We want an electric pressure washer with a hose reel built in, for homeowners who wash the car and the patio on weekends and hate wrestling with loose hose. Plan on about 50,000 a year. It runs from an ordinary 120 V, 60 Hz, 15 A outlet, including old ones with only two slots, and it stands in its own spray with wet hands on it, so treat safety accordingly. A garden hose feeds it (3/4-11.5 NH). The high-pressure hose connections must take the usual M22 x 1.5 couplings with a 14 mm spigot. The accessories people already own are rated 16 MPa, so never go above that.

While spraying I want at least 5 L/min and 4.5 MPa at the nozzle, adjustable from jet to fan. There should also be a low-pressure setting that mixes in at least 5% detergent from half a litre or more on board. Let go of the trigger and the motor stops; pull it and it starts again. Pulling should take 40 N at most, and a child lock has to hold against a 100 N squeeze. Give people at least 5 m of hose and 9 m of cord.

One person rolls it around and lifts it into a car: 13 kg at most, dry. Keep it under 1 m tall with the grip at least 800 mm up, and within 500 x 450 mm of floor with everything put away. It has to stand by itself on an 8 degree driveway and take a 150 N pull on the handle. Wherever the cord is stored should take 50 N.

# The design

**What a 15 A outlet can buy**

The outlet gives 1,800 W, and motor, gears and pump lose about half. I aim for 6.1 L/min at about 7.2 MPa at the pump, which is 730 W in the water. I estimate 1,650 W and 14 A at the plug. Injector, hoses and gun take the pressure down to 5.4 MPa at the nozzle. A 1.25 mm orifice passes 6.1 L/min at that pressure, with a flow coefficient of 0.8.

The highest pressure comes when the trigger closes or the nozzle clogs. I set that limit to 13.8 MPa, below the accessories' 16.

**Upright, with the reel in the handle**

Pump and motor in line are about 300 mm long. Laid flat, end to end with a 220 mm reel, they need 520 mm before any walls, which is over the floor limit. Side by side they would fit, but the grip must be 800 mm up anyway, and the height under it would go unused. So the unit stands upright in a 256 mm wide case, and the reel sits above it between two handle tubes. The machine rests on its front edge and two rubber feet, which hold its 156 mm wheels 2 mm off the ground until it is tipped back. Gun and lance hang apart on the left, the bottle stands on the right, and the cord hangs behind.

The tubes are 25 x 1.5 mm aluminium 6063-T6. The 150 N pull acts 332 mm above their lower bolt holes. That gives 58 MPa nominal at the holes, against a yield of about 170.

**A fast motor and a slow pump**

An induction motor could drive the pump directly, but at this power it typically weighs around 10 kg. The universal motor weighs 2.4 kg and turns at about 17,000 rpm. At that speed the valves would have to open 283 times a second. A 17-tooth pinion on a 77-tooth gear brings the pump down to 3,750 rpm.

A crankshaft with three connecting rods would work, but a plate tilted by 8 degrees drives three parallel plungers with fewer joints. A thrust ball bearing lies on the plate, and its free washer nods without turning. Three 12 mm plungers with 5.4 mm of stroke sweep 6.9 L/min, so 6.1 delivered allows for 12% of loss.

**Keeping 13.8 MPa in**

Pump head and cylinder block are forged 6061-T6, because drilled passages could open the pores of a die casting. The pressure chamber's seal lies in a groove of 36 mm outside diameter. The head is therefore pushed off with 14 kN, or 3.5 kN on each of four M8 bolts. The oil-filled housing and the gear cover see no water pressure and are die-cast A380. Each plunger has a water seal and an oil seal with a drain between them.

**Stopping with the trigger**

A pressure switch with a separate relief valve has two settings that can drift past each other. I use one valve for both. An 8 mm piston is tied to a bypass valve on a 6.5 mm seat, which leaves 17.7 mm² for the pressure to lift against a 244 N spring: 13.8 MPa. Once the valve opens, the head empties to the inlet. The pressure trapped in the hose then acts on 30.9 mm² and throws the piston through 3 mm, and its tail opens the motor's switch. Pulling the trigger drops that pressure and the motor restarts. If the switch sticks, the bypass still relieves the pump.

**Detergent only at low pressure**

A 1.4 mm jet behind the outlet draws detergent into a 2 mm throat. It can do so only when the pressure downstream is low. One turn of the nozzle's rear sleeve opens a second path round the orifice and causes just that. A check ball shuts the suction line otherwise. The front sleeve closes two spring blades on the jet to spread it. The injector costs about 1.3 MPa all the time, by estimate.

**Reel and swivel**

6.1 m of 13 mm hose takes about a dozen turns in two layers, so a direct crank is enough. A spring rewind would add mass and a latch. Wave washers brake the drum. Water enters through a fixed brass tee, on which a sleeve turns. The thrust on its 10 mm bore is 1.1 kN, carried by two flat stainless keys.

**Gun and lance**

Water holds a 6 mm ball on a 4 mm seat. At 13.8 MPa, with its spring, that is 186 N. The trigger has an 11 mm lever to the pin and 70 mm to the finger, so it opens at 29 N. A cross bolt locks it. The lance plugs in with a quarter-turn bayonet.

**Mains next to water**

Two-slot outlets give no earth, so the motor is double-insulated and the plug carries a 5 mA ground-fault trip. Both switches sit in closed boxes of flame-retardant nylon with foam gaskets. Cooling air enters by the lower louvres, passes the motor and leaves by the upper ones. All louvres open downward.

**Making 50,000 a year**

- Cases, reel, wheels and holders are injection-moulded PP; loaded parts such as tube supports, brackets, crank and gun are glass-filled nylon. This asks for even walls of about 2.5 to 3 mm, draft and cored posts.
- The front panel is stamped from 0.6 mm aluminium 5052-H32, with folded tabs. The tubes are bent and pierced.
- Fittings are turned from brass bar, and inlet, outlet and gun valve body from 6061-T6, with thread reliefs and 30 degree lead-ins where a seal enters a bore. These three and the pump head, which holds brass fittings, need anodizing against wet brass; the model doesn't call for it yet.
- Gears and tilted plate are sintered and their seats ground. Plungers are cold headed, hardened and ground.
- The bottle is blow moulded.
- Motor, switches, bearings, seals, check valves, hoses and cord with plug are bought.

**Order of assembly**

Seals, springs and plungers go into the housing, then the tilted plate with its gear, 340 mL of oil, and the cover with its motor. The loaded block and head are bolted on. The bypass spring is set on a test stand before its switch is fitted. The rear case gets its two rubber feet, then the unit on six rubber rings, and the front case closes it. Wheels, supports and holders follow. The reel is built between its tubes, the hose is wound on, and the tubes are bolted into their supports.

**Check against the brief**

- Outlet: the two-blade plug fits old outlets, met. The current is 14 A by estimate; to be tested.
- Flow and nozzle pressure: 6.1 L/min and 5.4 MPa against 5 and 4.5, by calculation. If the pump loses over 19% instead of 12%, the pressure falls short, so both have to be measured. The spread from jet to fan is to be tested.
- Pressure limit: the bypass opens at 13.8 MPa against 16, by calculation. Seal friction and the peak as the trigger snaps shut come on top, so the limit isn't shown until they are measured. The nylon bayonet needs a pressure test: 1.6 kN on two lugs is about 45 MPa of bearing stress.
- Connections: met, 3/4-11.5 NH and M22 x 1.5. Only the reel hose's inner end, inside the drum, has M14 x 1.5.
- Detergent: the bottle holds about 0.7 L against 0.5, met. The share is about 10% by estimate; to be tested.
- Stop and restart: to be tested.
- Trigger: 29 N with the hand's pull 70 mm from the pivot, met by calculation. A single finger closer than about 50 mm needs more than 40 N. To cure that, the ball's seat must get smaller or the pin's lever shorter, which is still to be drawn.
- Child lock: a 100 N squeeze puts about 270 N on the bolt, which bends at about half its yield. The trigger's nylon edge, of which the collar covers only 2 mm, is to be tested.
- Hose and cord: 6.1 m and 10.7 m against 5 and 9, met.
- Mass: missed. I estimate about 13.4 kg with cord and oil. A stainless front panel and a brass inlet, outlet and gun valve body would add about 0.7 kg, so these are aluminium, at some cost in thread life. The 0.4 kg still to save has to be worked out before release, and the model doesn't have it yet. Cord and hose beyond the lengths asked for weigh only about 0.3 kg, and the safety approval has to allow a shorter cord, so the cases must get lighter too.
- Height 903 mm (under 1,000), grip at 889 mm (at least 800): met.
- Floor: about 440 x 375 mm of the 500 x 450, met with the link hose unscrewed and hung behind.
- Slope: tips at about 10.5 degrees with cord and full bottle, by estimate; to be tested. Rolling: standing on its wheels, the machine could run off down a driveway. With the back downhill at 8 degrees, the front edge carries about 8% of the weight ((tan 10.5° - tan 8°) x 375 mm of height / 203 mm from front edge to axle), too little to hold the 14% that pulls. Two fixed rubber feet therefore carry the other 92%. Their rear edge lies under the axle, and the wheels touch the ground only when the machine is tipped back by 13 degrees. The feet need a friction of about 0.15 (14 / 92); their grip on wet concrete is to be tested.
- Handle: the tubes hold. The upper screw of each support sees about 460 N in PP; to be tested.
- Cord hook: 50 N at its tip puts 110 N on each screw; to be tested.
- Spray and wet hands: no ingress test yet, nor one of the wet insulation; release waits for both.

Two inconveniences remain. The owner screws the link hose onto the outlet before use. The bottle stands under the crank with 94 mm above its cap, so it is filled in place, or tilted out with the crank turned up.

design.py (build123d, millimetres) builds the pieces and their assembly, and ends with product, the parts list, where each made piece names the folder of its shop programs. Its other words: bodies: what moves as one, the first standing still; joins: how the copies of a body hold; joints: a tree, each at 0 in the pose drawn; stops: copies that meet at the end of a range; couples: gears, screws, belts and cables; followers: pushed along until they touch; springs: their two ends; cables: drawn only; order: each copy with the way it comes from, and how far; show: about six seconds of the product at work; bends: pressed aside as the other moves; yearly: how many are made in a year; spec: the ratings, loads, sizes and flows of such a product. Part 1 of 4:

FILE: design.py
"""Electric pressure washer with hose reel: 120 V, 14 A; 6.1 L/min at 7.2 MPa, and 13.8 MPa at most."""
import functools
import math

from build123d import *


CUT, KEEP = Mode.SUBTRACT, Mode.INTERSECT
SIDES = (-1, 1)
WALL, THIN = 3, 2.5  # large and small mouldings
PILOT, CLEAR, WELL, FLOOR = 3.4, 4.6, 9, 3.5  # for 4.2 tapping screws: holes, well for the head and its floor
BOLT_HOLE = 5.5  # M5
PRESS = 0.02  # holes for pins and bearings are so much under size
LEAD, LEAD_ANGLE = 0.8, 30  # lead-in at the mouth of each bore that a seal enters

# Cases. Their frame: x across, y up, z forward from the parting
CASE_HALF, CASE_WAIST, CASE_SHOULDER, CASE_TOP, CASE_CORNER = 128, 200, (110, 548), 558, 30
CASE_FRONT, CASE_BACK, CASE_FLOOR, CASE_DRAFT, CASE_DROP = 120, 98, 26, 1.5, 16
FACE_R, FACE_Y = 1520, 70  # the front is a cylinder that stands out furthest at this height
SKIRT = [(CASE_FRONT + 5, -0.4), (70, 4), (0, CASE_FLOOR)]  # lower edge of the front case, as (z, y)
NICHE_Z, NICHE = 108, [(52, -20), (34, 145)]
GROOVES = [(s * 89, y) for s in SIDES for y in (26, 47, 68)]
KNOB_Y, KNOB_SEAT, KNOB_D, KNOB_TURN = 472, 70, 45, 90
CASE_SCREWS = [(s * x, y) for s in SIDES for x, y in ((78, 140), (92, 408), (58, 488))]
PANEL_T, PANEL_SUNK, PANEL_LOW, PANEL_HIGH = 0.6, 0.8, 88, 526
TAB_X, TAB_W, TAB_OUT, TAB_FOLD, TAB_R = 82, 12, 2, 4, 0.7
CORD_AT, CORD_D, BUSH_D, BUSH_FLATS = (55, 62), 9, 15.9, 14.3
LOUVRES = [(s * 55, low + 15 * k) for s in SIDES for low in (164, 254) for k in range(5)]  # air in below, out above
LOUVRE_OUT, SPRUE_Y = 8.5, 280  # the sprue's boss stands out as far as the louvres
TUBE_GROMMET, PIN_GROMMET = (10, 5.8, WALL), (8, 4.8, 2)  # hole, bore, panel
BOX_WALL, BOX_EAR, BOX_FOAM, BOX_GAP = 2, 2.8, 2, 1.4  # switch boxes: their foam gaskets are squeezed to the gap
SWITCH_BOX = dict(width=38, length=38, depth=44, wires=[(x, y) for x in (-10, 10) for y in (-10, 10)])
SWITCH_HOOD = dict(width=33, length=56, depth=30, wires=[(10, -8), (-4.5, -19)])
HOOK_Y, HOOK_SCREWS = 420, [(-20, -12), (20, -12)]
WHEEL_R, WHEEL_W, WHEEL_X, HUB_L, AXLE_D, AXLE_Y, AXLE_Z = 78, 32, 100, 25, 10, 88, 80  # the wheels hang 2 mm off the ground
ARCH_X, ARCH_R = 97, 83.5
AXLE_HALF = WHEEL_X + HUB_L + 5
FOOT_D, FOOT_H, FOOT_T, LEG_D = 28, 22, 6, 22  # rubber feet on legs of the rear case
FEET = [(s * 75, AXLE_Y - FOOT_D / 2) for s in SIDES]  # their rear edge lies under the axle

# Handle and reel
TUBE_X, TUBE_Y, TUBE_D, TUBE_WALL = 94, 42, 25, 1.5
TUBE_FOOT, TUBE_KNEE, TUBE_RISE, TUBE_LEAN, TUBE_BEND = 523, 600, 245, 15, 130
SUPPORT_LOW, SUPPORT_TOP, SUPPORT_SEAT, SUPPORT_BOLT, SUPPORT_SCREWS = 435, 582, 18, 557, (456, 502)
GRIP_D, GRIP_RISE, GRIP_BEND, GRIP_BOLT = 28, 54, 50, 18
GRIP_SCREWS = [(s * x, y) for s in SIDES for x, y in ((40, GRIP_RISE), (TUBE_X - 1.5, 16))]
REEL_AHEAD, REEL_RISE, FLANGE_R, DRUM_R, REEL_FACE = 53, 89, 110, 60, 72
DRUM_SCREW_R, COVER_SCREW_R, COVER_SCREW_TURN = 46, 65, -60
JOURNAL_D, JOURNAL_END, DRIVE_AF, WAVE_H = 28.5, 108, 19, 1.7  # a wave washer at each side brakes the reel
BRACKET_IN, BRACKET_OUT, BRACKET_BOLTS, BRACKET_SEAT, TUBE_SLEEVE = -16, 19, (-32, 32), 15, 9
PLATE_T, PLATE_D, PLATE_SCREW_R, TEE_NECK, NECK_FLAT, TEE_FLAT, TEE_PORT = 1.5, 54, 21, 17.6, 7.3, 10, 17
KEY_T, KEY_SLOT, KEY_IN, KEY_Z, HOSE_NUT = 2.5, 2.6, 4, 105, 55  # the swivel's two keys, and the mouth of the reel hose's nut
CRANK_R, CRANK_IN, CRANK_OUT, CRANK_PIN = 70, 144, 164, 80  # the grip stands square to its arm
HOSE_D, HOSE_BORE, HOSE_PITCH = 13, 6, 14.5
COUPLING_BORE = 14  # the O-ring of an M22 x 1.5 hose coupling seals in it

# Gun, lance, bottle
STOW_X, GUN_AT, GUN_LEAN, LANCE_AT, LANCE_LEAN = -155, (100, 596), 17, (5, 593), 9.3
HOLSTER_SCREWS, HOLSTER_SEAT = [(14, 428), (14, 462)], 133
NOSE, NOSE_RING, NOSE_CATCH, NOSE_END = 120, 157, 179, 185  # a ring holds the shells together at the nose
VALVE_AT, VALVE_L, VALVE_PORT, VALVE_FLAT, VALVE_SEAT, SEAT_D, BALL_D = 76, 71, 28, 12, 21, 4, 6
TRIGGER_AT, TRIGGER_TURN, TRIGGER_R, TRIGGER_HALF = (40, 11), 15, 6.5, 6
LOCK_AT, LOCK_D, LOCK_COLLAR = (6.7, 3.5), 6, 14
GUN_SCREWS = [(-68, 88), (-28, 42), (22, -9), (60, 19), (60, -10)]
PIPE_D, PIPE_BORE, GUN_PIPE, LANCE_PIPE, PLUG_L, COLLAR_L, COLLAR_CONE = 20, 6, 182, 292, 85, 70, 30
METAL_STUB, PLASTIC_THREAD, PLASTIC_STUB = 17, 30, 42  # ends of the pipes
BOTTLE_AT, BOTTLE_D, BOTTLE_H, NECK_D, BOTTLE_WALL = (171, 22, 265), 68, 244, 36, 1
HOLDER_H, HOLDER_BACK, HOLDER_SCREWS = 200, 42, (50, 150)

# Pump and drive, with z up from the axis of inlet and outlet
PORT_Z, PORT_FACE, PORT_R, PUMP_SQUARE, HEAD_BOLT = 100, 51, 12.5, 88, 32.5
HEAD_LOW, HEAD_MID, HEAD_TOP, BLOCK_TOP, GUIDE_TOP, POT_TOP = 8, 12, 16, 46, 70, 133
PLUNGER_D, PLUNGER_R, PLUNGER_L, PLUNGER_HEAD, DOME_R, DOME_Z, WOBBLE = 12, 19.25, 66.5, 5.5, 14, 88, 8
STROKE = 2 * PLUNGER_R * math.tan(math.radians(WOBBLE))  # 5.4 mm: 6.9 L/min swept at 17,000 rpm of the motor
SUCTION_R, DELIVERY_R, VALVE_D, VALVE_H = 27, 9, 10, 12
FACE_SEALS, FACE_GROOVE = (31, 68), (2.5, 1.55)  # bores of the O-rings; width and depth of their grooves
SEAL_D, SEAL_H, RING_D, RING_T = 20, 5, 24, 2
MODULE, PINION_TEETH, GEAR_TEETH, GEAR_LOW, GEAR_TOP, PIN_D, PIN_LOW = 1, 17, 77, 119, 131, 10, 58
THRUST_BORE, THRUST_D, THRUST_H = 30, 47, 11  # 51106
MOTOR_X, MOTOR_Z = -MODULE * (PINION_TEETH + GEAR_TEETH) / 2, 152
GASKET_T, FLANGE_T, THRUST_TOP, COVER_TOP, MOTOR_SEAT, MOTOR_HOLE = 0.5, 5, 142, 147.5, 146, 5.5
MOTOR_SPIGOT, DOWEL_D, DOWEL_SEAT = 20, 10, 5  # centre the motor on the cover and the cylinder block on the housing
COVER_LOW = POT_TOP + GASKET_T
COVER_BOLTS = [(54, 0), (0, 54), (-69, 0), (0, -54)]
HEAD_BOLTS = [(a * HEAD_BOLT, b * HEAD_BOLT) for a in SIDES for b in SIDES]
MOTOR_SCREWS = [(MOTOR_X + a * 9.5, b * 36.5) for a in SIDES for b in SIDES]
SHROUD_R, SHROUD_H, SHROUD_EAR, SHROUD_PEG = 59.5, 118, (17, 64), 92
FAN_D, CAP_R, CAP_LOW, CAP_ROOF, CAP_SCREW_R = 80, 67, 108, 132, 49
PEG_D, PEG_X, MOUNT_D, MOUNT_FLANGE = 8, 28, 18, 4
PISTON_D, PISTON_TRAVEL, STEM_D, BYPASS_D, PLUG_IN = 8, 3, 5, 6.5, 12
BYPASS_SEAT, GUIDE_START, GUIDE_END, PISTON_FACE, SPRING_ROOM, SPRING_SEAT, STEM_END = -12.5, -5, 2, 7, 15, 17.5, 61.5  # along the unloader
RETURN_X, RETURN_H, BYPASS_X = 4.5, 10, -8.5  # the non-return valve and the hole to the bypass, in the floor of the pressure chamber
INJECTOR_D, INJECTOR_AT, INJECTOR_SEAT, BARB_FACE = 12, 29, 17.5, 16
HOOD_AT, HOOD_SCREWS = (73.5, -2, -13), [(38.5, s * 20) for s in SIDES]
BAFFLE_T, BAFFLE_HOLES = 1.5, [((70, 58), 20), ((14, -68), 9)]  # for the wires and the suction tube
MOUNTS = [(-PEG_X, HEAD_MID, PUMP_SQUARE / 2), (PEG_X, HEAD_MID, PUMP_SQUARE / 2), (MOTOR_X, COVER_TOP + BAFFLE_T + SHROUD_PEG, 57.85)]  # x, z, reach
STOCK, FORGE_STOCK = 0.5, 1  # left on castings and forgings where they are machined
#          wire, outside, coils, free length
PLUNGER_SPRING, UNLOADER_SPRING, GUN_SPRING, BALL_SPRING = (2, 18, 4.5, 36), (2.3, 13.5, 5.5, 30.7), (1.2, 10.5, 4, 22.5), (0.8, 6.2, 7, 16)
UNLOADER_FITTED, GUN_FITTED, BALL_FITTED = 24, 16, 12


def tan(degrees):
    return math.tan(math.radians(degrees))


def polar(r, degrees):
    return r * math.cos(math.radians(degrees)), r * math.sin(math.radians(degrees))


def frame(origin, z_dir, x_dir=None):
    return Plane(origin, x_dir=x_dir, z_dir=z_dir).location


def ring(*corners):
    """A section of (diameter, z) corners, revolved about z."""
    return Solid.revolve(Face(Wire.make_polygon([(d / 2, 0, z) for d, z in corners])), 360, Axis.Z)


def rod(*corners):
    """The same, solid to the axis."""
    return ring((0, corners[0][1]), *corners, (0, corners[-1][1]))


def peg(d, start, end, draft=0.0):
    """A round of diameter d at start that narrows toward end by its draft, or widens if that is negative."""
    return rod((d, start), (d - 2 * abs(end - start) * tan(draft), end))


def tube(d, bore, start, end):
    return ring((bore, start), (d, start), (d, end), (bore, end))


def drilled(d, depth):
    """A hole down from z = 0 that ends in a drill's point."""
    return ring((0, 0), (d, 0), (d, -depth), (0, -depth - 0.3 * d))


def lead_in(d, mouth, way=-1):
    """The cone at the mouth of a bore that runs on along z this way."""
    return peg(d + 2 * LEAD * tan(LEAD_ANGLE), mouth, mouth + way * LEAD, LEAD_ANGLE)


def both_sides(half):
    """An outline from its right half."""
    return [*half, *[(-x, y) for x, y in half[::-1]]]


def rounded(corners, radius, inset=0.0):
    with BuildSketch() as outline:
        Polygon(*corners, align=None)
        fillet(outline.vertices(), radius)
        if inset:
            offset(amount=-inset)
    face = outline.face()
    return face if face.normal_at().Z > 0 else -face


def band(points, half, radius):
    """A strip with round ends along a bent line."""
    with BuildSketch() as strip:
        with BuildLine():
            FilletPolyline(*points, radius=radius)
            offset(amount=half)
        make_face()
    return strip.face()


def slab(outline, start, end, draft, edge=0.0):
    """An outline drawn from start to end with draft; its far edge is rounded."""
    with BuildPart() as solid:
        with BuildSketch(Plane.XY.offset(min(start, end))):
            add(outline)
        extrude(amount=abs(end - start), taper=draft)
        if edge:
            fillet(solid.edges().group_by(Axis.Z)[-1], edge)
    return solid.part if end > start else solid.part.mirror(Plane.XY.offset((start + end) / 2))


def oblong(width, height, radius, x=0.0, y=0.0):
    return rounded([(x + a * width / 2, y + b * height / 2) for a, b in ((-1, -1), (1, -1), (1, 1), (-1, 1))], radius)


def male(d, tip, shoulder, pitch=1.5):
    """Corners of a male thread from its tip: chamfer, thread, relief."""
    way, root = math.copysign(1, shoulder - tip), d - 1.6 * pitch
    return [(d - 1.4 * pitch, tip), (d, tip + way * 0.7 * pitch), (d, shoulder - way * 2 * pitch), (root, shoulder - way * 2 * pitch), (root, shoulder)]


def groove(d, root, start, width):
    return [(d, start), (root, start), (root, start + width), (d, start + width)]


def turned(outside, bores, hexagon=0, leads=(), **_):
    """A turned piece: outside corners, bores as (diameter, mouth, end, pitch if tapped), the flats of its bar, and lead-ins."""
    with BuildPart() as piece:
        add(rod(*outside))
        if hexagon:
            with BuildSketch():
                RegularPolygon(hexagon / 2, 6, major_radius=False)
            extrude(amount=200, both=True, mode=KEEP)
        for bore in bores:
            add(peg(*bore[:3]), mode=CUT)
        for lead in leads:
            add(lead_in(*lead), mode=CUT)
    return piece.part


CASE = Plane.XZ.location
PUMP = Pos(0, 0, PORT_Z)
HANDLE = Location((0, TUBE_Y, TUBE_KNEE), (-TUBE_LEAN, 0, 0))
REEL = frame((HANDLE * Pos(0, -REEL_AHEAD, REEL_RISE)).position, (1, 0, 0), (0, 1, 0))
FLIP = Rot(180, 0, 0)
ALONG_X, ALONG_Y = Rot(0, 90, 0), Rot(-90, 0, 0)  # lay a round along +x or +y
GUN = frame((STOW_X, *GUN_AT), (1, 0, 0), (0, *polar(-1, 90 - GUN_LEAN)))  # x along the barrel, y toward the grip
BARREL = GUN * ALONG_X
LANCE = frame((STOW_X, *LANCE_AT), (0, *polar(-1, 90 - LANCE_LEAN)), (1, 0, 0))
STOW = frame((STOW_X, 0, 0), (1, 0, 0), (0, 1, 0))
TILTED = Pos(0, 0, DOME_Z) * Rot(0, -WOBBLE, 0) * Pos(0, 0, DOME_R)  # the face that the plungers run on
CYLINDERS = [Rot(0, 0, 120 * k) for k in range(3)]
PORTS = {"inlet": frame((0, PORT_FACE, 0), (0, 1, 0), (1, 0, 0)), "outlet": frame((0, -PORT_FACE, 0), (0, -1, 0), (1, 0, 0)),
         "unloader": frame((PORT_FACE, 0, 0), (1, 0, 0), (0, 1, 0)), "bypass": frame((-PORT_FACE, 0, 0), (-1, 0, 0), (0, 1, 0))}
BARB_PORT = frame((-BARB_FACE, INJECTOR_AT - PORT_FACE, 0), (-1, 0, 0))
MICROSWITCH = frame((STEM_END + 11.85, 6.3, 5.15), (0, 0, -1), (0, -1, 0))
MICROSWITCH_HOLES = [(-11.1, 5.15), (11.1, -5.15)]  # V3 pattern


# ---------------------------------------------------------------- cases
def case_outline(low, inset, drop=0):
    with BuildSketch() as outline:
        with BuildLine():
            Polyline((-CASE_HALF, CASE_WAIST), (-CASE_HALF, low), (CASE_HALF, low), (CASE_HALF, CASE_WAIST))
            x, y = CASE_SHOULDER[0], CASE_SHOULDER[1] - drop
            for s in SIDES:
                TangentArc((s * CASE_HALF, CASE_WAIST), (s * x, y), tangent=(0, 1))
            ThreePointArc((-x, y), (0, CASE_TOP - drop), (x, y))
        make_face()
        fillet([v for v in outline.vertices() if abs(v.Y - CASE_WAIST) > 1], CASE_CORNER)
        if inset:
            offset(amount=-inset)
    return outline.face()


def case_blank(low, inset, depth):
    with BuildPart() as blank:
        for z in (0, depth):
            with BuildSketch(Plane.XY.offset(z)):
                add(case_outline(low, inset + abs(z) * tan(CASE_DRAFT), CASE_DROP if z < 0 else 0))
        loft(ruled=True)
    return blank.part


def face_z(y, inset=0.0):
    return CASE_FRONT - FACE_R + math.sqrt((FACE_R - inset) ** 2 - (y - FACE_Y) ** 2)


def behind_face(inset):
    return Pos(0, FACE_Y, CASE_FRONT - FACE_R) * ALONG_X * peg(2 * (FACE_R - inset), -200, 200)


@functools.cache
def front_body(inset):
    """The front case as a solid, or the room inside it."""
    with BuildPart() as hood:
        with BuildSketch(Plane.XY.offset(20)):
            add(rounded(both_sides([(33, 424), (68, 552)]), 14, inset))
        with BuildSketch(Location((0, 436, 80 - inset), (-3.8, 0, 0))):
            add(rounded(both_sides([(28, 0), (58, 104)]), 12, inset))
        loft(ruled=True)
        fillet(hood.faces().sort_by(Axis.Z)[-1].edges(), 6 - inset)
    with BuildPart() as body:
        add(case_blank(-60, inset, CASE_FRONT + 5))
        add(behind_face(inset), mode=KEEP)
        fillet(body.faces().filter_by(GeomType.CYLINDER).sort_by(SortBy.AREA)[-1].edges(), 8 - inset)
        add(hood.part)
        add(slab(rounded(both_sides(NICHE), 3, -9 - inset), NICHE_Z + 16 - inset, NICHE_Z - inset, 29), mode=CUT)
        with Locations(*GROOVES):
            add(slab(oblong(48 + 2 * inset, 11 + 2 * inset, 3 + inset), CASE_FRONT + 1 - inset, CASE_FRONT - 4 - inset, 20), mode=CUT)
        with Locations((0, KNOB_Y)):
            add(peg(KNOB_D + 2 + 2 * inset, KNOB_SEAT - inset, 90, -8), mode=CUT)
    return body.part


def under_skirt():
    with BuildPart() as under:
        with BuildSketch(Plane.ZY):
            Polygon(*SKIRT, (-5, CASE_FLOOR), (-5, -100), (SKIRT[0][0], -100), align=None)
        extrude(amount=200, both=True)
    return under.part


def mount_post(reach, way):
    """A hollow post that takes a rubber ring of the pump, from its mouth out to the case."""
    mouth, far = way * (reach + MOUNT_FLANGE), way * CASE_FRONT
    return ring((MOUNT_D, mouth), (MOUNT_D - 1.3, far), (MOUNT_D + 5.5, far), (MOUNT_D + 4, mouth))


def panel_outline(grow=0.0):
    """The front panel as seen from the front, with its notches for niche and hood."""
    with BuildSketch() as outline:
        with BuildLine():
            Polyline((0, 156), (43, 156), (51, PANEL_LOW), (113, PANEL_LOW), (113, CASE_WAIST))
            TangentArc((113, CASE_WAIST), (99, PANEL_HIGH), tangent=(0, 1))
            Polyline((99, PANEL_HIGH), (63, PANEL_HIGH), (33, 431), (0, 431))
            mirror(about=Plane.YZ)
        make_face()
        fillet([v for v in outline.vertices() if abs(v.X) > 1 and abs(v.Y - CASE_WAIST) > 1 and abs(v.Y - 431) > 1], 3)
        fillet([v for v in outline.vertices() if abs(v.X) > 1 and abs(v.Y - 431) < 0.1], 10)
        if grow:
            offset(amount=grow)
    return outline.face()


TAB_Y = (PANEL_LOW - TAB_OUT, PANEL_HIGH + TAB_OUT)


def make_front_panel(folded=True):
    mid, back = PANEL_SUNK - PANEL_T / 2, WALL + PANEL_T / 2
    with BuildPart() as panel:
        with BuildSketch(Plane.YZ):
            with BuildLine() as line:
                ThreePointArc(*[(y, face_z(y, mid)) for y in (TAB_Y[0], 300, TAB_Y[1])])
                for s, y in zip(SIDES, TAB_Y):  # tabs pass through the case and are folded behind it
                    tip = [(y + s * TAB_FOLD, face_z(y + s * TAB_FOLD, back))] if folded else []
                    Polyline((y, face_z(y, mid)), (y, face_z(y, back) - (0 if folded else TAB_FOLD - 0.4)), *tip)
                fillet(line.wire().vertices().filter_by(lambda v: sum(e.distance_to(v) < 1e-6 for e in line.edges()) > 1), TAB_R + PANEL_T / 2)
                offset(amount=PANEL_T / 2)
            make_face()
        extrude(amount=CASE_HALF, both=True)
        with BuildSketch():
            add(panel_outline())
            with Locations(*[(s * TAB_X, y) for s in SIDES for y in TAB_Y]):
                Rectangle(TAB_W, 3 * TAB_FOLD)
        extrude(amount=CASE_FRONT + 5, mode=KEEP)
    return panel.part


def grommet_notch():
    """In the top of the case, for the suction tube."""
    r = TUBE_GROMMET[0] / 2
    with BuildPart() as notch:
        with BuildSketch(Plane.XZ.offset(8 - CASE_TOP)):
            with Locations((0, r)):
                Circle(r)
                Polygon(*both_sides([(r + 0.2, -r), (r - 0.02, 0.4)]), align=None)
        extrude(amount=-10)
    return notch.part


def make_front_case():
    with BuildPart() as room:
        add(front_body(WALL))
        with Locations(*CASE_SCREWS):
            add(peg(9.5, 0, CASE_FRONT, -0.75), mode=CUT)
        for x, z, reach in MOUNTS:
            with Locations((x, PORT_Z + z)):
                add(mount_post(reach, 1), mode=CUT)
        for s in SIDES:  # keep the switch box from turning
            add(slab(oblong(2.6, 20, 0.8, s * 19.7, KNOB_Y), KNOB_SEAT - 2, KNOB_SEAT - 9, 1), mode=CUT)
    with BuildPart() as bed:  # the panel lies flush
        add(slab(panel_outline(0.5), 0, CASE_FRONT + 5, 0))
        add(behind_face(PANEL_SUNK), mode=CUT)
    with BuildPart() as case:
        add(front_body(0))
        add([room.part, under_skirt(), bed.part], mode=CUT)
        with BuildSketch():  # rebate for the rear case's lip
            add(case_outline(-60, 1.4))
            add(case_outline(-60, 2 * WALL), mode=CUT)
        extrude(amount=2.8, mode=CUT)
        with Locations(*CASE_SCREWS):  # cored from the front, under the panel
            add([peg(PILOT + 0.1, 0, 24, 0.5), peg(5.5, 23, CASE_FRONT + 1, -0.75)], mode=CUT)
        for s, y in zip(SIDES, TAB_Y):
            with Locations(*[(side * TAB_X, y - s * 0.8, face_z(y)) for side in SIDES]):
                Box(TAB_W + 0.4, 2.4, 12, mode=CUT)
        with Locations((0, 0, NICHE_Z)):
            Box(112, 14, 22, mode=CUT)  # leaves a foot at each side
        with Locations((0, PORT_Z)):
            add(peg(26, NICHE_Z - 5, NICHE_Z + 5), mode=CUT)
            add(ring((34, NICHE_Z - 1), (42, NICHE_Z - 1), (40, NICHE_Z + 1.5), (36, NICHE_Z + 1.5)))
        with Locations((0, KNOB_Y)):
            add(peg(10.3, KNOB_SEAT - 5, KNOB_SEAT + 1), mode=CUT)
        add(grommet_notch(), mode=CUT)
    return case.part

@functools.cache
def rear_body(inset):
    with BuildPart() as pockets:
        with BuildSketch(Location((ARCH_X - inset, AXLE_Z, -inset / 100), (0, 91, 0))):  # wheel arch
            add(rounded([(AXLE_Y - ARCH_R, -200), (250, -200), (250, ARCH_R + 6), (AXLE_Y - ARCH_R, ARCH_R - 3)], 78, -inset))
        extrude(amount=60)
        add(slab(oblong(104 + 2 * inset, 204 + 2 * inset, 4 + inset, TUBE_X + 31, SUPPORT_LOW + 97), -CASE_BACK - 5, SUPPORT_SEAT - TUBE_Y + inset, 1.5))  # seat of a tube support
        mirror(about=Plane.YZ)
    with BuildPart() as body:
        add(case_blank(CASE_FLOOR, inset, inset - CASE_BACK))
        fillet(body.edges().group_by(Axis.Z)[0], 25 - inset)
        add(pockets.part, mode=CUT)
    return body.part


UNDER_FLOOR = Location((0, CASE_FLOOR, 0), (90 + CASE_DRAFT, 0, 0))  # the rear case's floor runs on under the front case
SIDE_BOSSES = [(-HOLSTER_SEAT, z, -y) for y, z in HOLSTER_SCREWS] + [(BOTTLE_AT[0] - HOLDER_BACK, BOTTLE_AT[2] + z, -BOTTLE_AT[1]) for z in HOLDER_SCREWS]

def outward(x, y, z):
    return frame((x, y, z), (x, 0, 0))


def louvre(inset):
    """A hood over a vent that opens downward only, or the room under it."""
    with BuildPart() as hood:
        for z in (1 + 1.2 * inset, inset - LOUVRE_OUT):
            with BuildSketch(Location((0, -5, z))):
                Rectangle(71 - 2 * inset + z / 10, 16.5 - 1.4 * inset + z, align=(Align.CENTER, Align.MIN))
        loft(ruled=True)
        split(bisect_by=Plane((0, 0, 0), z_dir=(0, 1, tan(3))))
    return Pos(0, 0, -CASE_BACK) * hood.part


def sprue_boss(inset):
    return Pos(0, SPRUE_Y, -CASE_BACK) * peg(26 - 2 * inset, 1 + inset, inset - LOUVRE_OUT, 20)


def make_rear_case():
    support_screws = [(s * TUBE_X, y) for s in SIDES for y in SUPPORT_SCREWS]
    hook_screws = [(x, HOOK_Y + y) for x, y in HOOK_SCREWS]
    with BuildPart() as room:
        add(rear_body(WALL))
        with Locations(*CASE_SCREWS):
            add(peg(WELL + 4.5, 0, -CASE_BACK, -0.75), mode=CUT)
        for x, z, reach in MOUNTS:
            with Locations((x, PORT_Z + z)):
                add(mount_post(reach, -1), mode=CUT)
        with Locations(*support_screws):
            add([peg(9, -2, -30, -1), slab(oblong(45, 2.6, 0.8), -22, -3, 1)], mode=CUT)
        with Locations(*hook_screws):
            add(peg(9, 12 - CASE_BACK, -CASE_BACK, -1), mode=CUT)
        for y in (PORT_Z + COVER_TOP - 1.5, 392):  # cross ribs, the lower one under the air baffle
            add(slab(oblong(2 * CASE_HALF, 2.4, 0.8, 0, y), -CASE_BACK, 15 - CASE_BACK, 1), mode=CUT)
    with BuildPart() as lip:
        add(slab(case_outline(-60, 1.6), 0, 2.5, 0))
        add(slab(case_outline(-60, WALL), 0, 2.5, 0), mode=CUT)
        split(bisect_by=Plane.ZX.offset(CASE_FLOOR + CASE_CORNER + 5))
        with Locations((0, CASE_TOP)):
            Box(TUBE_GROMMET[0] + 0.4, 10, 10, mode=CUT)
    with BuildPart() as case:
        add(rear_body(0))
        with Locations(*[outward(*at) for at in SIDE_BOSSES]):
            add(peg(9.5, 0, -22, -1))
        with Locations(*[Pos(x, 0, -y) * ALONG_Y for x, y in FEET]):  # legs, open below
            add(ring((LEG_D - 5.5, FOOT_T), (LEG_D, FOOT_T), (LEG_D + 0.5, 36), (LEG_D - 6, 36)))
        add(room.part, mode=CUT)
        add(lip.part)
        with BuildSketch(UNDER_FLOOR):
            Polygon(*both_sides([(123.5, 0), (120.4, NICHE_Z + 2), (58, NICHE_Z + 2), (52, NICHE_Z - 6)]), align=None)
        extrude(amount=WALL, dir=(0, 1, 0))
        with Locations(*CASE_SCREWS):
            add([peg(CLEAR, 0, -5), peg(WELL, -FLOOR, -CASE_BACK - 1, -0.75)], mode=CUT)
        with Locations(*support_screws):
            add(peg(PILOT + 0.1, 0, -30, 0.5), mode=CUT)
        with Locations(*hook_screws):
            add(peg(PILOT, 13 - CASE_BACK, -CASE_BACK, 0.5), mode=CUT)
        with Locations(*[outward(*at) for at in SIDE_BOSSES]):
            add(peg(PILOT, 0, -14, 0.5), mode=CUT)
        with Locations(outward(1, AXLE_Z, -AXLE_Y)):
            add(peg(AXLE_D + 0.2, -WHEEL_X - 2, WHEEL_X), mode=CUT)
        with Locations(*LOUVRES):
            add(louvre(0))
            add(louvre(THIN), mode=CUT)
        add(sprue_boss(0))
        add(sprue_boss(WALL), mode=CUT)
        with BuildSketch(Plane.XY.offset(-CASE_BACK)):
            with Locations((0, PORT_Z)):
                Circle(17)
            with Locations(CORD_AT):
                add(bush_hole())
        extrude(amount=WALL + 0.2, mode=CUT)
    return case.part


def bush_hole(play=0.0):
    with BuildSketch() as hole:
        Circle(BUSH_D / 2 - play)
        Rectangle(BUSH_D, BUSH_FLATS - 2 * play, mode=KEEP)
    return hole.face()


def box_body(inset, width, length, depth, **_):
    """A switch box stands on its rim."""
    return slab(oblong(width - 2 * inset, length - 2 * inset, 5 - inset), 0, depth - inset, 1)


def box_ears(length, **_):
    return [(0, s * (length / 2 + BOX_EAR)) for s in SIDES]


def box_shell(box):
    with BuildPart() as shell:
        add(box_body(0, **box))
        with Locations(*box_ears(**box)):
            add(peg(8, 0, 10, 1))
            add(peg(2.5, 10, 0, 0.5), mode=CUT)
    return shell.part


def lid_outline(box, screw, wire):
    with BuildSketch() as outline:
        RectangleRounded(box["width"], box["length"], 5)
        SlotCenterToCenter(box["length"] + 2 * BOX_EAR, 10, rotation=90)
        for places, d in ((box_ears(**box), screw), (box["wires"], wire)):
            with Locations(*places):
                Circle(d / 2, mode=CUT)
    return outline.face()


def box_lid(box):
    with BuildPart() as lid:
        add(slab(lid_outline(box, 3.2, 4.5), -BOX_GAP - THIN, -BOX_GAP, 0))
        with Locations(*box_ears(**box)):  # stops that set the gasket's squeeze
            add(tube(5.6, 3.2, -BOX_GAP, 0))
    return lid.part


def gasket_of(box):
    """Its small holes grip the wires."""
    return lid_outline(box, 5.7, 2.5)


def make_switch_box():
    with BuildPart() as box:
        add(box_shell(SWITCH_BOX))
        add([box_body(BOX_WALL, **SWITCH_BOX), peg(10.3, 0, SWITCH_BOX["depth"])], mode=CUT)
    return box.part


def make_switch_box_lid():
    return box_lid(SWITCH_BOX)


def make_switch_box_gasket():
    return slab(gasket_of(SWITCH_BOX), 0, BOX_FOAM, 0)


def knob_body(inset):
    with BuildPart() as body:
        add(peg(KNOB_D - 2 * inset, 0, 9 - inset, 2))
        fillet(body.edges().group_by(Axis.Z)[-1], 3 - inset)
        add(slab(oblong(12 - 2 * inset, 38 - 2 * inset, 5.5 - inset), 0, 17 - inset, 3, 3 - inset))
    return body.part


def d_shaft(d, flat):
    with BuildSketch() as section:
        Circle(d / 2)
        with Locations((flat + d / 2, 0)):
            Rectangle(d, d, mode=CUT)
    return section.face()


def make_knob():
    with BuildPart() as knob:
        add(knob_body(0))
        add(knob_body(2), mode=CUT)
        add(peg(9.2, 16, 6, 1))
        add(slab(d_shaft(6.08, 1.54), 6, 14.5, 0.5), mode=CUT)  # 6 mm D shaft
        with Locations((0, 11)):
            add(ring((0, 16.2), (4, 17.1), (0, 17.1)), mode=CUT)  # pointer
    return knob.part


def make_wheel():
    d = 2 * WHEEL_R
    with BuildPart() as wheel:
        add(ring((d, 0), (d - 0.8, WHEEL_W - 4), (d - 9, WHEEL_W), (d - 30, WHEEL_W), (d - 38, 16), (16.4, 16), (16, HUB_L), (AXLE_D + 0.5, HUB_L), (AXLE_D + 0.25, 14.5), (AXLE_D + 0.6, -4),
                 (16, -4), (16.4, 13), (d - 33, 13), (d - 25, WHEEL_W - WALL), (d - 11, WHEEL_W - WALL), (d - 7.6, WHEEL_W - 5), (d - 6.8, 0)))
        with PolarLocations(0, 4):
            for y in (-6, 6):  # four twin spokes
                add(slab(oblong(50, 2.4, 0.8, 38, y), 14, 24, 1))
        with PolarLocations(WHEEL_R + 1.5, 40, 4.5):  # tread
            add(peg(4.6, 2, WHEEL_W, -1.5), mode=CUT)
    return wheel.part


def make_axle():
    with BuildPart() as axle:
        Cylinder(AXLE_D / 2, 2 * AXLE_HALF)
        chamfer(axle.edges().filter_by(GeomType.CIRCLE), 0.5)
    return axle.part


def make_foot():
    """Pushed over a leg of the rear case."""
    return ring((0, 0), (FOOT_D, 0), (FOOT_D - 1, FOOT_H), (LEG_D + 0.07, FOOT_H), (LEG_D - 0.2, FOOT_T), (0, FOOT_T))


HOOK_LINE = [(-25, 0), (0, 0), (8, 55), (60, 60)]  # its front, as (up, back)


def make_cord_hook():
    with BuildPart() as hook:
        with BuildSketch(Plane.YZ):
            Polygon(*HOOK_LINE, (60, 63.5), (5, 58.2), (-3, 3.5), (-25, 3.5), align=None)
        extrude(amount=40, both=True)
        add(slab(oblong(72, 84, 12, 0, 17.5), 0, 65, 1.5), mode=KEEP)
        with BuildSketch(Plane.YZ):
            Polygon((-23, 2), (-1, 2), (5, 50), align=None)
        gusset = extrude(amount=20, both=True, mode=Mode.PRIVATE)
        add([gusset & slab(oblong(3.4, 70, 1, s * 13), 0, 50, 0.5) for s in SIDES])
        with Locations(*HOOK_SCREWS):
            add(peg(CLEAR, 0, 4), mode=CUT)
    return hook.part


# ---------------------------------------------------------------- handle
SUPPORT_SIDE = [(-SUPPORT_SEAT, SUPPORT_LOW), (18, SUPPORT_LOW + 2), (18, TUBE_FOOT + 0.2), (0, TUBE_FOOT + 1.2), (-SUPPORT_SEAT, TUBE_FOOT + 0.2)]


def support_body(inset):
    with BuildPart() as body:
        with Locations(ALONG_Y):
            add(slab(oblong(37 - 2 * inset, 200, 1, 0, -TUBE_FOOT + 40), -SUPPORT_SEAT, 17 - inset, 1.5))
        fillet(body.edges().filter_by(Axis.Z).group_by(Axis.Y)[-1], 16 - inset)
        with BuildSketch(Plane.YZ):
            low, high = SUPPORT_LOW + inset, TUBE_FOOT - inset
            Polygon(*([(-20, low), (18, low + 2), (18, high - 1), (-20, high)] if inset else SUPPORT_SIDE), align=None)
        extrude(amount=20, both=True, mode=KEEP)
    return body.part


def make_tube_support():
    across = [Pos(0, 0, z) * ALONG_Y for z in SUPPORT_SCREWS]
    with BuildPart() as support:
        add([support_body(0), rod((32, TUBE_FOOT - 1), (32, SUPPORT_TOP - 3), (34, SUPPORT_TOP - 3), (34, SUPPORT_TOP))])
        add(support_body(WALL), mode=CUT)
        with Locations(*across):
            add(peg(WELL + 4.5, -SUPPORT_SEAT, 14.5, -1))
            add([peg(CLEAR, -20, 0), peg(WELL, FLOOR - SUPPORT_SEAT, 20, -1)], mode=CUT)
        with Locations(Pos(0, 0, SUPPORT_BOLT) * ALONG_Y):
            add(rod((11, -17), (13, 0), (11, 17)))
            add(peg(BOLT_HOLE, -18, 18), mode=CUT)
        add(peg(TUBE_D + 0.1, TUBE_FOOT, SUPPORT_TOP, -0.5), mode=CUT)
    return support.part


def make_handle_tube():
    """Stands on its foot; the knee leans it back."""
    knee = Location((0, 0, TUBE_KNEE - TUBE_FOOT), (-TUBE_LEAN, 0, 0))
    with BuildPart() as pipe:
        with BuildLine():
            FilletPolyline((0, 0, 0), knee.position, (knee * Pos(0, 0, TUBE_RISE)).position, radius=TUBE_BEND)
        with BuildSketch():
            Circle(TUBE_D / 2)
            Circle(TUBE_D / 2 - TUBE_WALL, mode=CUT)
        sweep()
        with Locations(Pos(0, 0, SUPPORT_BOLT - TUBE_FOOT) * ALONG_Y, knee * Pos(0, 0, TUBE_RISE - GRIP_BOLT) * ALONG_Y):
            Cylinder(BOLT_HOLE / 2, 2 * TUBE_D, mode=CUT)
        with Locations(*[knee * Pos(0, 0, REEL_RISE + z) * ALONG_X for z in BRACKET_BOLTS]):
            Cylinder(TUBE_SLEEVE / 2, 2 * TUBE_D, mode=CUT)
    return pipe.part


def handle_body(inset):
    with BuildPart() as body:
        with BuildLine():
            FilletPolyline((-TUBE_X, inset), (-TUBE_X, GRIP_RISE), (TUBE_X, GRIP_RISE), (TUBE_X, inset), radius=GRIP_BEND)
        with BuildSketch(Plane.XZ.offset(-inset)):
            with Locations((-TUBE_X, 0)):
                Circle(GRIP_D / 2 - inset)
        sweep()
        with Locations(*[Pos(s * TUBE_X, 0) * ALONG_Y for s in SIDES]):  # spigots in the tubes
            add(peg(TUBE_D - 2 * TUBE_WALL - 0.3 - 2 * inset, 4, -45 - inset))
        split(bisect_by=Plane.XY)
    return body.part


def handle_half(heads):
    bolts = [(s * TUBE_X, -GRIP_BOLT) for s in SIDES]
    with BuildPart() as room:
        add(handle_body(WALL))
        with Locations(*GRIP_SCREWS):
            add(peg(WELL + 4 if heads else 9, 0, GRIP_D, -1), mode=CUT)
        with Locations(*bolts):
            add(peg(10, 0, GRIP_D, -1), mode=CUT)
    with BuildPart() as half:
        add(handle_body(0))
        add(room.part, mode=CUT)
        with Locations(*GRIP_SCREWS):
            add([peg(CLEAR, 0, 5), peg(WELL, FLOOR, GRIP_D, -1)] if heads else peg(PILOT, 0, 11, 0.5), mode=CUT)
        with Locations(*bolts):
            add(peg(BOLT_HOLE + 0.2, 0, GRIP_D, 0.5), mode=CUT)
    return half.part


def make_handle_front():
    return handle_half(heads=False)


def make_handle_rear():
    return handle_half(heads=True)


# ---------------------------------------------------------------- reel
PLATE_SCREWS = [polar(PLATE_SCREW_R, a) for a in (60, 180, 300)]
COVER_SCREWS = [polar(COVER_SCREW_R, COVER_SCREW_TURN + 90 * k) for k in range(4)]
DRUM_SCREWS = [polar(DRUM_SCREW_R, a) for a in (45, 225)]


def bracket_body(inset):
    outline = rounded([(-78, -55), (-36, -50), (31, -17), (31, 17), (-36, 50), (-78, 55)], 7, inset)
    return slab(outline, BRACKET_IN, BRACKET_OUT - inset, 1.5, 5 - inset)


def tube_notch():
    with BuildPart() as notch:
        with BuildSketch(Plane.XZ):
            with Locations((-REEL_AHEAD, 0)):
                Circle(TUBE_D / 2)
                Polygon(*both_sides([(TUBE_D / 2 + 1, -20), (TUBE_D / 2 - 0.02, 0.6)]), align=None)
        extrude(amount=60, both=True)
    return notch.part


def make_reel_bracket():
    bolts, hub = [(-REEL_AHEAD, y) for y in BRACKET_BOLTS], REEL_FACE + WAVE_H - TUBE_X
    with BuildPart() as room:
        add(bracket_body(WALL))
        with Locations(*PLATE_SCREWS):
            add(peg(9, BRACKET_OUT - 13, BRACKET_OUT, -1), mode=CUT)
        with Locations(*bolts):
            add(peg(16, 7, BRACKET_OUT, -1), mode=CUT)
    with BuildPart() as bracket:
        add(bracket_body(0))
        add([room.part, tube_notch()], mode=CUT)
        add(peg(JOURNAL_D + 6.3, hub, BRACKET_OUT - 1, -0.5))
        add(peg(JOURNAL_D + 0.5, hub, BRACKET_OUT, 0.5), mode=CUT)
        with Locations(*PLATE_SCREWS):
            add(peg(PILOT, BRACKET_OUT - 14, BRACKET_OUT, 0.5), mode=CUT)
        with Locations(*bolts):  # sleeves pass through the tube, so that the bolts don't crush it
            add(peg(TUBE_SLEEVE - 0.1, BRACKET_SEAT, -TUBE_D / 2, 0.5))
            add([peg(5.2, -TUBE_D / 2, BRACKET_OUT, -0.5), peg(10.4, BRACKET_SEAT, BRACKET_OUT, -2)], mode=CUT)
    return bracket.part


def hose_notch():
    with BuildPart() as notch:
        with BuildSketch(Location((47, 0, 0), (0, 1, 0)) * Plane.YZ.location):
            Polygon(*both_sides([(25, -1), (23, 52)]), align=None)
        extrude(amount=20)
    return notch.part


def make_reel_half():
    drum, flange = 2 * DRUM_R, 2 * FLANGE_R
    with BuildPart() as half:
        add(ring((76, 0), (drum - 2, 0), (drum, 55), (flange - 4, 66.5), (flange, 68.5), (flange, REEL_FACE - 1), (flange - 2, REEL_FACE), (flange - 6, REEL_FACE), (flange - 8, 69.2),
                 (drum - 6, 57.4), (drum - 8, WALL), (76, WALL)))
        add(hose_notch(), mode=CUT)
        with Locations(*DRUM_SCREWS):
            add(peg(CLEAR, 0, WALL), mode=CUT)
        with Locations(*[(x, -y) for x, y in DRUM_SCREWS]):
            add(peg(9.5, 1, 12, 1))
            add(peg(PILOT, 12, 0, 0.5), mode=CUT)
        with Locations(*COVER_SCREWS):
            add(peg(9.5, 57.6, REEL_FACE - THIN, 1))
            add(peg(PILOT, REEL_FACE, 58.2, 0.5), mode=CUT)
    return half.part


def hexagon(flats):
    with BuildSketch() as section:
        RegularPolygon(flats / 2, 6, major_radius=False)
    return section.face()


def make_reel_cover():
    low = REEL_FACE - THIN
    with BuildPart() as cover:
        add(ring((14.6, low), (164, low), (168, 65.5), (173, 65.5), (167, REEL_FACE), (JOURNAL_D + 0.1, REEL_FACE), (JOURNAL_D - 0.55, JOURNAL_END), (14.6, JOURNAL_END)))
        add(slab(hexagon(DRIVE_AF + 0.8), JOURNAL_END, REEL_FACE, 0.5), mode=CUT)
        with Locations(*COVER_SCREWS):
            add(rod((4.3, low), (4.3, REEL_FACE - 1.95), (8.2, REEL_FACE)), mode=CUT)
    return cover.part


def crank_arm(inset):
    return slab(oblong(CRANK_R + 36 - 2 * inset, 36 - 2 * inset, 17.9 - inset, CRANK_R / 2), CRANK_IN, CRANK_OUT - inset, 2, 5 - inset)


def make_crank():
    shoulder, end = JOURNAL_END + 0.2, CRANK_OUT + CRANK_PIN
    with BuildPart() as crank:
        add(crank_arm(0))
        add(crank_arm(WALL), mode=CUT)
        add([peg(23.5, CRANK_OUT - 1, shoulder, 0.5), slab(hexagon(DRIVE_AF + 0.6), shoulder, REEL_FACE + 0.2, 0.5), peg(11, REEL_FACE + 1, REEL_FACE - THIN)])
        add(rod((PILOT - 0.2, 68), (PILOT + 0.05, 82), (8, 82), (8.4, 75.5), (13, 75.5), (13.7, shoulder + 3), (16.6, shoulder + 3), (17.6, CRANK_OUT)), mode=CUT)
        with Locations((CRANK_R, 0)):
            add(peg(15.4, CRANK_OUT - 1, end, 0.5))
            add(rod((9.4, CRANK_OUT - 4), (8.2, end - 12), (PILOT, end - 12), (PILOT - 0.2, end)), mode=CUT)
    return crank.part


def make_crank_grip():
    end = CRANK_PIN - 0.4
    with BuildPart() as grip:
        add(ring((15.8, 0), (20, 0), (22, end + 6), (18.6, end + 6), (18.4, end), (14.45, end)))
    return grip.part


# Swivel; z = 0 is the outer face of its plate. The water's 1.1 kN of thrust bears on two flat, greased keys, which the hub keeps in their slots
SLEEVE_MOUTH, KEY_AT = TUBE_X + BRACKET_OUT - 0.3, KEY_Z - TUBE_X - BRACKET_OUT - PLATE_T
TEE = dict(outside=[(9, -28), (10, -27), *groove(10, 7.1, -24.5, 2.4), *groove(10, 7.1, -19.5, 2.4), (10, -13), (14, -13), *groove(14, 2 * KEY_IN - 0.2, KEY_AT, KEY_SLOT + 0.1), (14, -PLATE_T),
                    (TEE_NECK, -PLATE_T), (TEE_NECK, 0), (26, 0), *groove(26, 23, 25.5, 2), (26, 29), (24, 30)], bores=[(4, -28, TEE_PORT)])
SLEEVE = dict(outside=[*male(14, HOSE_NUT - 13, HOSE_NUT + 3), (14, HOSE_NUT + 3), (14, REEL_FACE), (19, REEL_FACE), (21.8, REEL_FACE + 1), (21.8, SLEEVE_MOUTH - 1), (19, SLEEVE_MOUTH)],
              bores=[(14.05, SLEEVE_MOUTH, SLEEVE_MOUTH - 12), (10.05, SLEEVE_MOUTH, SLEEVE_MOUTH - 28), (6, HOSE_NUT - 13, SLEEVE_MOUTH - 27)], leads=[(10.05, SLEEVE_MOUTH - 12, -1)],
              hexagon=DRIVE_AF, threads=[(14, 1.5, HOSE_NUT - 13, HOSE_NUT)])
NIPPLE = dict(outside=[*male(12, -8, 0, 1), (24, 0), (27.6, 1), (27.6, 4), (24, 5), *male(22, 20, 5)[::-1]],  # M22 x 1.5 hose coupling with a 14 mm spigot; on an O-ring, set with thread locker
              bores=[(COUPLING_BORE, 20, 8), (5, -8, 9)], leads=[(COUPLING_BORE, 20, -1)], reamed=COUPLING_BORE, hexagon=24, threads=[(12, 1, -8, -2), (22, 1.5, 20, 8)])
NIPPLE_TAP, NIPPLE_DRILL, NIPPLE_SEAL = 9.5, 11, (12.7, 2)
TEE_SIDE = Pos(TEE_FLAT, 0, TEE_PORT) * ALONG_X
KEY_SIDES = [Rot(0, 0, turn) * Pos(0, 0, KEY_Z) for turn in (0, 180)]


def nipple_port():
    """With the flat that it lies in."""
    return [peg(100, 0, 10), peg(NIPPLE_SEAL[0], 0, -NIPPLE_SEAL[1]), lead_in(NIPPLE_SEAL[0], 0), peg(12, 0, -NIPPLE_TAP), peg(11, 0, -NIPPLE_DRILL)]


def make_swivel_tee():
    with BuildPart() as tee:
        add(turned(**TEE))
        with Locations(TEE_SIDE):
            add(nipple_port(), mode=CUT)
        add(slab(oblong(10, 30, 1, NECK_FLAT + 5), -PLATE_T, 0, 0), mode=CUT)
    return tee.part


def make_swivel_sleeve():
    with BuildPart() as sleeve:
        add(turned(**SLEEVE))
        with Locations(*KEY_SIDES):
            add(slab(oblong(10, 30, 1, KEY_IN + 5), 0, KEY_SLOT, 0), mode=CUT)
    return sleeve.part


def key_outline():
    half, tip = DRIVE_AF / 2, DRIVE_AF * tan(30)
    return rounded([(KEY_IN, -half), (tip / 2, -half), (tip, 0), (tip / 2, half), (KEY_IN, half)], 0.8)


def make_swivel_key():
    return slab(key_outline(), 0, KEY_T, 0)


def make_hose_nipple():
    return turned(**NIPPLE)


def plate_hole():
    return d_shaft(TEE_NECK + 0.2, NECK_FLAT + 0.1).rotate(Axis.Z, -90 - TUBE_LEAN)

def make_swivel_plate():
    with BuildPart() as plate:
        with BuildSketch():
            Circle(PLATE_D / 2)
            add(plate_hole(), mode=CUT)
            with Locations(*PLATE_SCREWS):
                Circle(CLEAR / 2, mode=CUT)
        extrude(amount=PLATE_T)
    return plate.part


# ---------------------------------------------------------------- pump
def pump_square(inset=0.0):
    return oblong(PUMP_SQUARE - 2 * inset, PUMP_SQUARE - 2 * inset, 12 - inset)


def port_boss(radius, start, end):
    """Hangs under the head, along +x."""
    with BuildPart() as boss:
        with BuildSketch(Plane.YZ.offset(start)):
            Circle(radius)
            Rectangle(2 * radius, radius, align=(Align.CENTER, Align.MIN), mode=CUT)
            Polygon(*both_sides([(radius, 0), (radius + 0.7, HEAD_MID)]), align=None)
        extrude(amount=end - start)
        for x, s in ((start, 1), (end, -1)):
            split(bisect_by=Plane((x, 0, HEAD_MID), z_dir=(s, 0, tan(3))))
    return boss.part

def head_forging():
    with BuildPart() as head:
        add([slab(pump_square(), HEAD_MID, HEAD_TOP + FORGE_STOCK, 3), slab(pump_square(), HEAD_MID, HEAD_LOW, 3), peg(24, HEAD_MID, -10, 3)])
        for k, name in enumerate(("unloader", "inlet", "bypass", "outlet")):
            add(Rot(0, 0, 90 * k) * port_boss(PORT_R, 3, PORT_FACE + 2 - PORT_SPOTS[name]))
        with Locations(Location((0, BARB_PORT.position.Y, 0), 180)):
            add(port_boss(10, 3, BARB_FACE + 2))
        with Locations(*[Pos(s * PEG_X, 0, HEAD_MID) * Rot(way * 90, 0, 0) for s in SIDES for way in SIDES]):
            add(rod((PEG_D - 0.1, PUMP_SQUARE / 2 - 3), (PEG_D - 0.1, PUMP_SQUARE / 2 + 11), (1, PUMP_SQUARE / 2 + 12)))
    return head.part


PORT_SEAL, PORT_THREAD, SPOT_D = (17, 3), (16, 1.5, 14), 36  # seat of the O-ring; M16 x 1.5 and its depth
PORT_SPOTS = {"inlet": 0, "outlet": 0, "unloader": 2, "bypass": 0}  # depth of the spot face
PORT_BORES = {"inlet": [(14.5, 31)], "outlet": [(14.5, INJECTOR_SEAT), (INJECTOR_D, 41)],  # diameter, depth
              "unloader": [(14.5, PORT_FACE - SPRING_ROOM), (PISTON_D + 0.05, PORT_FACE - GUIDE_END)], "bypass": [(14.5, 29.5), (12.05, PORT_FACE + GUIDE_START), (STEM_D + 0.05, PORT_FACE + GUIDE_END + 1)]}
PORT_LEADS = {"inlet": [], "outlet": [], "unloader": [(PISTON_D + 0.05, PORT_FACE - SPRING_ROOM)], "bypass": [(12.05, 29.5), (STEM_D + 0.05, PORT_FACE + GUIDE_START)]}
FITTINGS = ("inlet", "outlet", "bypass")  # the ports that have an O-ring
OUTLET_HOLE, BARB_TAP, BARB_DRILL = (3.7, 4), 9.5, 12  # from under the non-return valve to the injector: x, diameter
GALLERY = (6, 4)  # suction gallery: width, depth
CHAMBER_BORES = [(0, 25, 4), (RETURN_X, VALVE_D, RETURN_H), (RETURN_X, 5, HEAD_TOP), (BYPASS_X, 4, 13)]  # x, diameter, depth
GALLERY_HOLES = [(0, SUCTION_R), (-SUCTION_R, 0)]  # from the inlet and from the bypass


def make_pump_head():
    with BuildPart() as head:
        add(head_forging())
        split(bisect_by=Plane.XY.offset(HEAD_TOP), keep=Keep.BOTTOM)
        for bore, (width, depth) in [(bore, FACE_GROOVE) for bore in FACE_SEALS] + [(2 * SUCTION_R - GALLERY[0], GALLERY)]:
            add(tube(bore + 2 * width, bore, HEAD_TOP - depth, HEAD_TOP), mode=CUT)
        add([Pos(x, 0) * peg(d, HEAD_TOP, HEAD_TOP - depth) for x, d, depth in CHAMBER_BORES], mode=CUT)
        add(Pos(RETURN_X, 0) * lead_in(VALVE_D, HEAD_TOP - CHAMBER_BORES[0][2]), mode=CUT)
        for name, bores in PORT_BORES.items():
            sealed = name in FITTINGS
            with Locations(PORTS[name]):
                add([peg(d, 3, -depth) for d, depth in [(SPOT_D, PORT_SPOTS[name]), PORT_THREAD[::2], *bores] + [PORT_SEAL] * sealed], mode=CUT)
                add([lead_in(d, -depth) for d, depth in PORT_LEADS[name] + [(PORT_SEAL[0], 0)] * sealed], mode=CUT)
        with Locations(PORTS["outlet"] * Pos(OUTLET_HOLE[0], 0)):
            add(peg(OUTLET_HOLE[1], -30, -PORT_FACE), mode=CUT)
        with Locations(BARB_PORT):
            add([peg(14, 0, 5), peg(6, 0, -BARB_TAP), peg(5, 0, -BARB_DRILL)], mode=CUT)
        with Locations(*GALLERY_HOLES):
            add(peg(5.5, 3, HEAD_TOP), mode=CUT)
        for places, d in ((HEAD_BOLTS, 9), (HOOD_SCREWS, 4)):
            with Locations(*places):
                add(peg(d, HEAD_LOW, HEAD_TOP), mode=CUT)
    return head.part


def about(radius):
    return [turn * Pos(radius, 0) for turn in CYLINDERS]


BLOCK_TOP_BORES = [(SEAL_D, SEAL_H + 0.5), (16, 16)]  # diameter, depth
BLOCK_LOW_BORES = [(VALVE_D, VALVE_H), (8, 19)]
DOWELS = HEAD_BOLTS[::3]  # sleeves round two of the bolts


def block_forging():
    with BuildPart() as block:
        add(slab(pump_square(0.3), HEAD_TOP - FORGE_STOCK, HEAD_TOP + 6, 3))
        add(peg(72, HEAD_TOP, BLOCK_TOP - 7, 3))
        with Locations(*about(PLUNGER_R)):
            add(peg(31, HEAD_TOP, BLOCK_TOP + FORGE_STOCK, 3))
        with Locations(*HEAD_BOLTS):
            add(peg(18, HEAD_TOP, BLOCK_TOP + FORGE_STOCK, 3))
        for x, y in HEAD_BOLTS[:2]:
            with Locations(Rot(0, 0, math.degrees(math.atan2(y, x)))):
                add(slab(oblong(90, 12, 3), HEAD_TOP, BLOCK_TOP - 9, 3))
    return block.part


def make_cylinder_block():
    with BuildPart() as block:
        add(block_forging())
        add(peg(200, HEAD_TOP, BLOCK_TOP), mode=KEEP)
        with Locations(*about(PLUNGER_R)):
            add([peg(d, BLOCK_TOP, BLOCK_TOP - depth) for d, depth in BLOCK_TOP_BORES] + [lead_in(SEAL_D, BLOCK_TOP)], mode=CUT)
        with Locations(*about(SUCTION_R), *about(DELIVERY_R)):  # each valve's port breaks into the side of its cylinder
            add([peg(d, HEAD_TOP, HEAD_TOP + depth) for d, depth in BLOCK_LOW_BORES] + [lead_in(VALVE_D, HEAD_TOP, 1)], mode=CUT)
        with Locations(*DOWELS):
            add(peg(DOWEL_D + PRESS, BLOCK_TOP, BLOCK_TOP - DOWEL_SEAT), mode=CUT)
        with Locations(*HEAD_BOLTS):
            add(peg(9, HEAD_TOP, BLOCK_TOP), mode=CUT)
    return block.part


def flange_outline():
    return oblong(141, 125, 34, -7.5)


POT_FLOOR = BLOCK_TOP + 4.5
POT_SEATS = [(RING_D, RING_T), (SEAL_D, RING_T + SEAL_H + 0.5), (PLUNGER_D + 0.05, GUIDE_TOP - BLOCK_TOP + 1)]
HEAD_BOLT_TAP = (8, 19, 23)  # thread, its depth, drilled depth


def pot_body(inset):
    top = POT_TOP + STOCK
    with BuildPart() as body:
        add(slab(pump_square(inset - 2.5), top, POT_FLOOR if inset else BLOCK_TOP - STOCK, 1.6))
        with Locations((MOTOR_X, 0)):  # room for the pinion
            add(peg(32 - 2 * inset, top, GEAR_LOW - 9 + inset, 2))
    return body.part
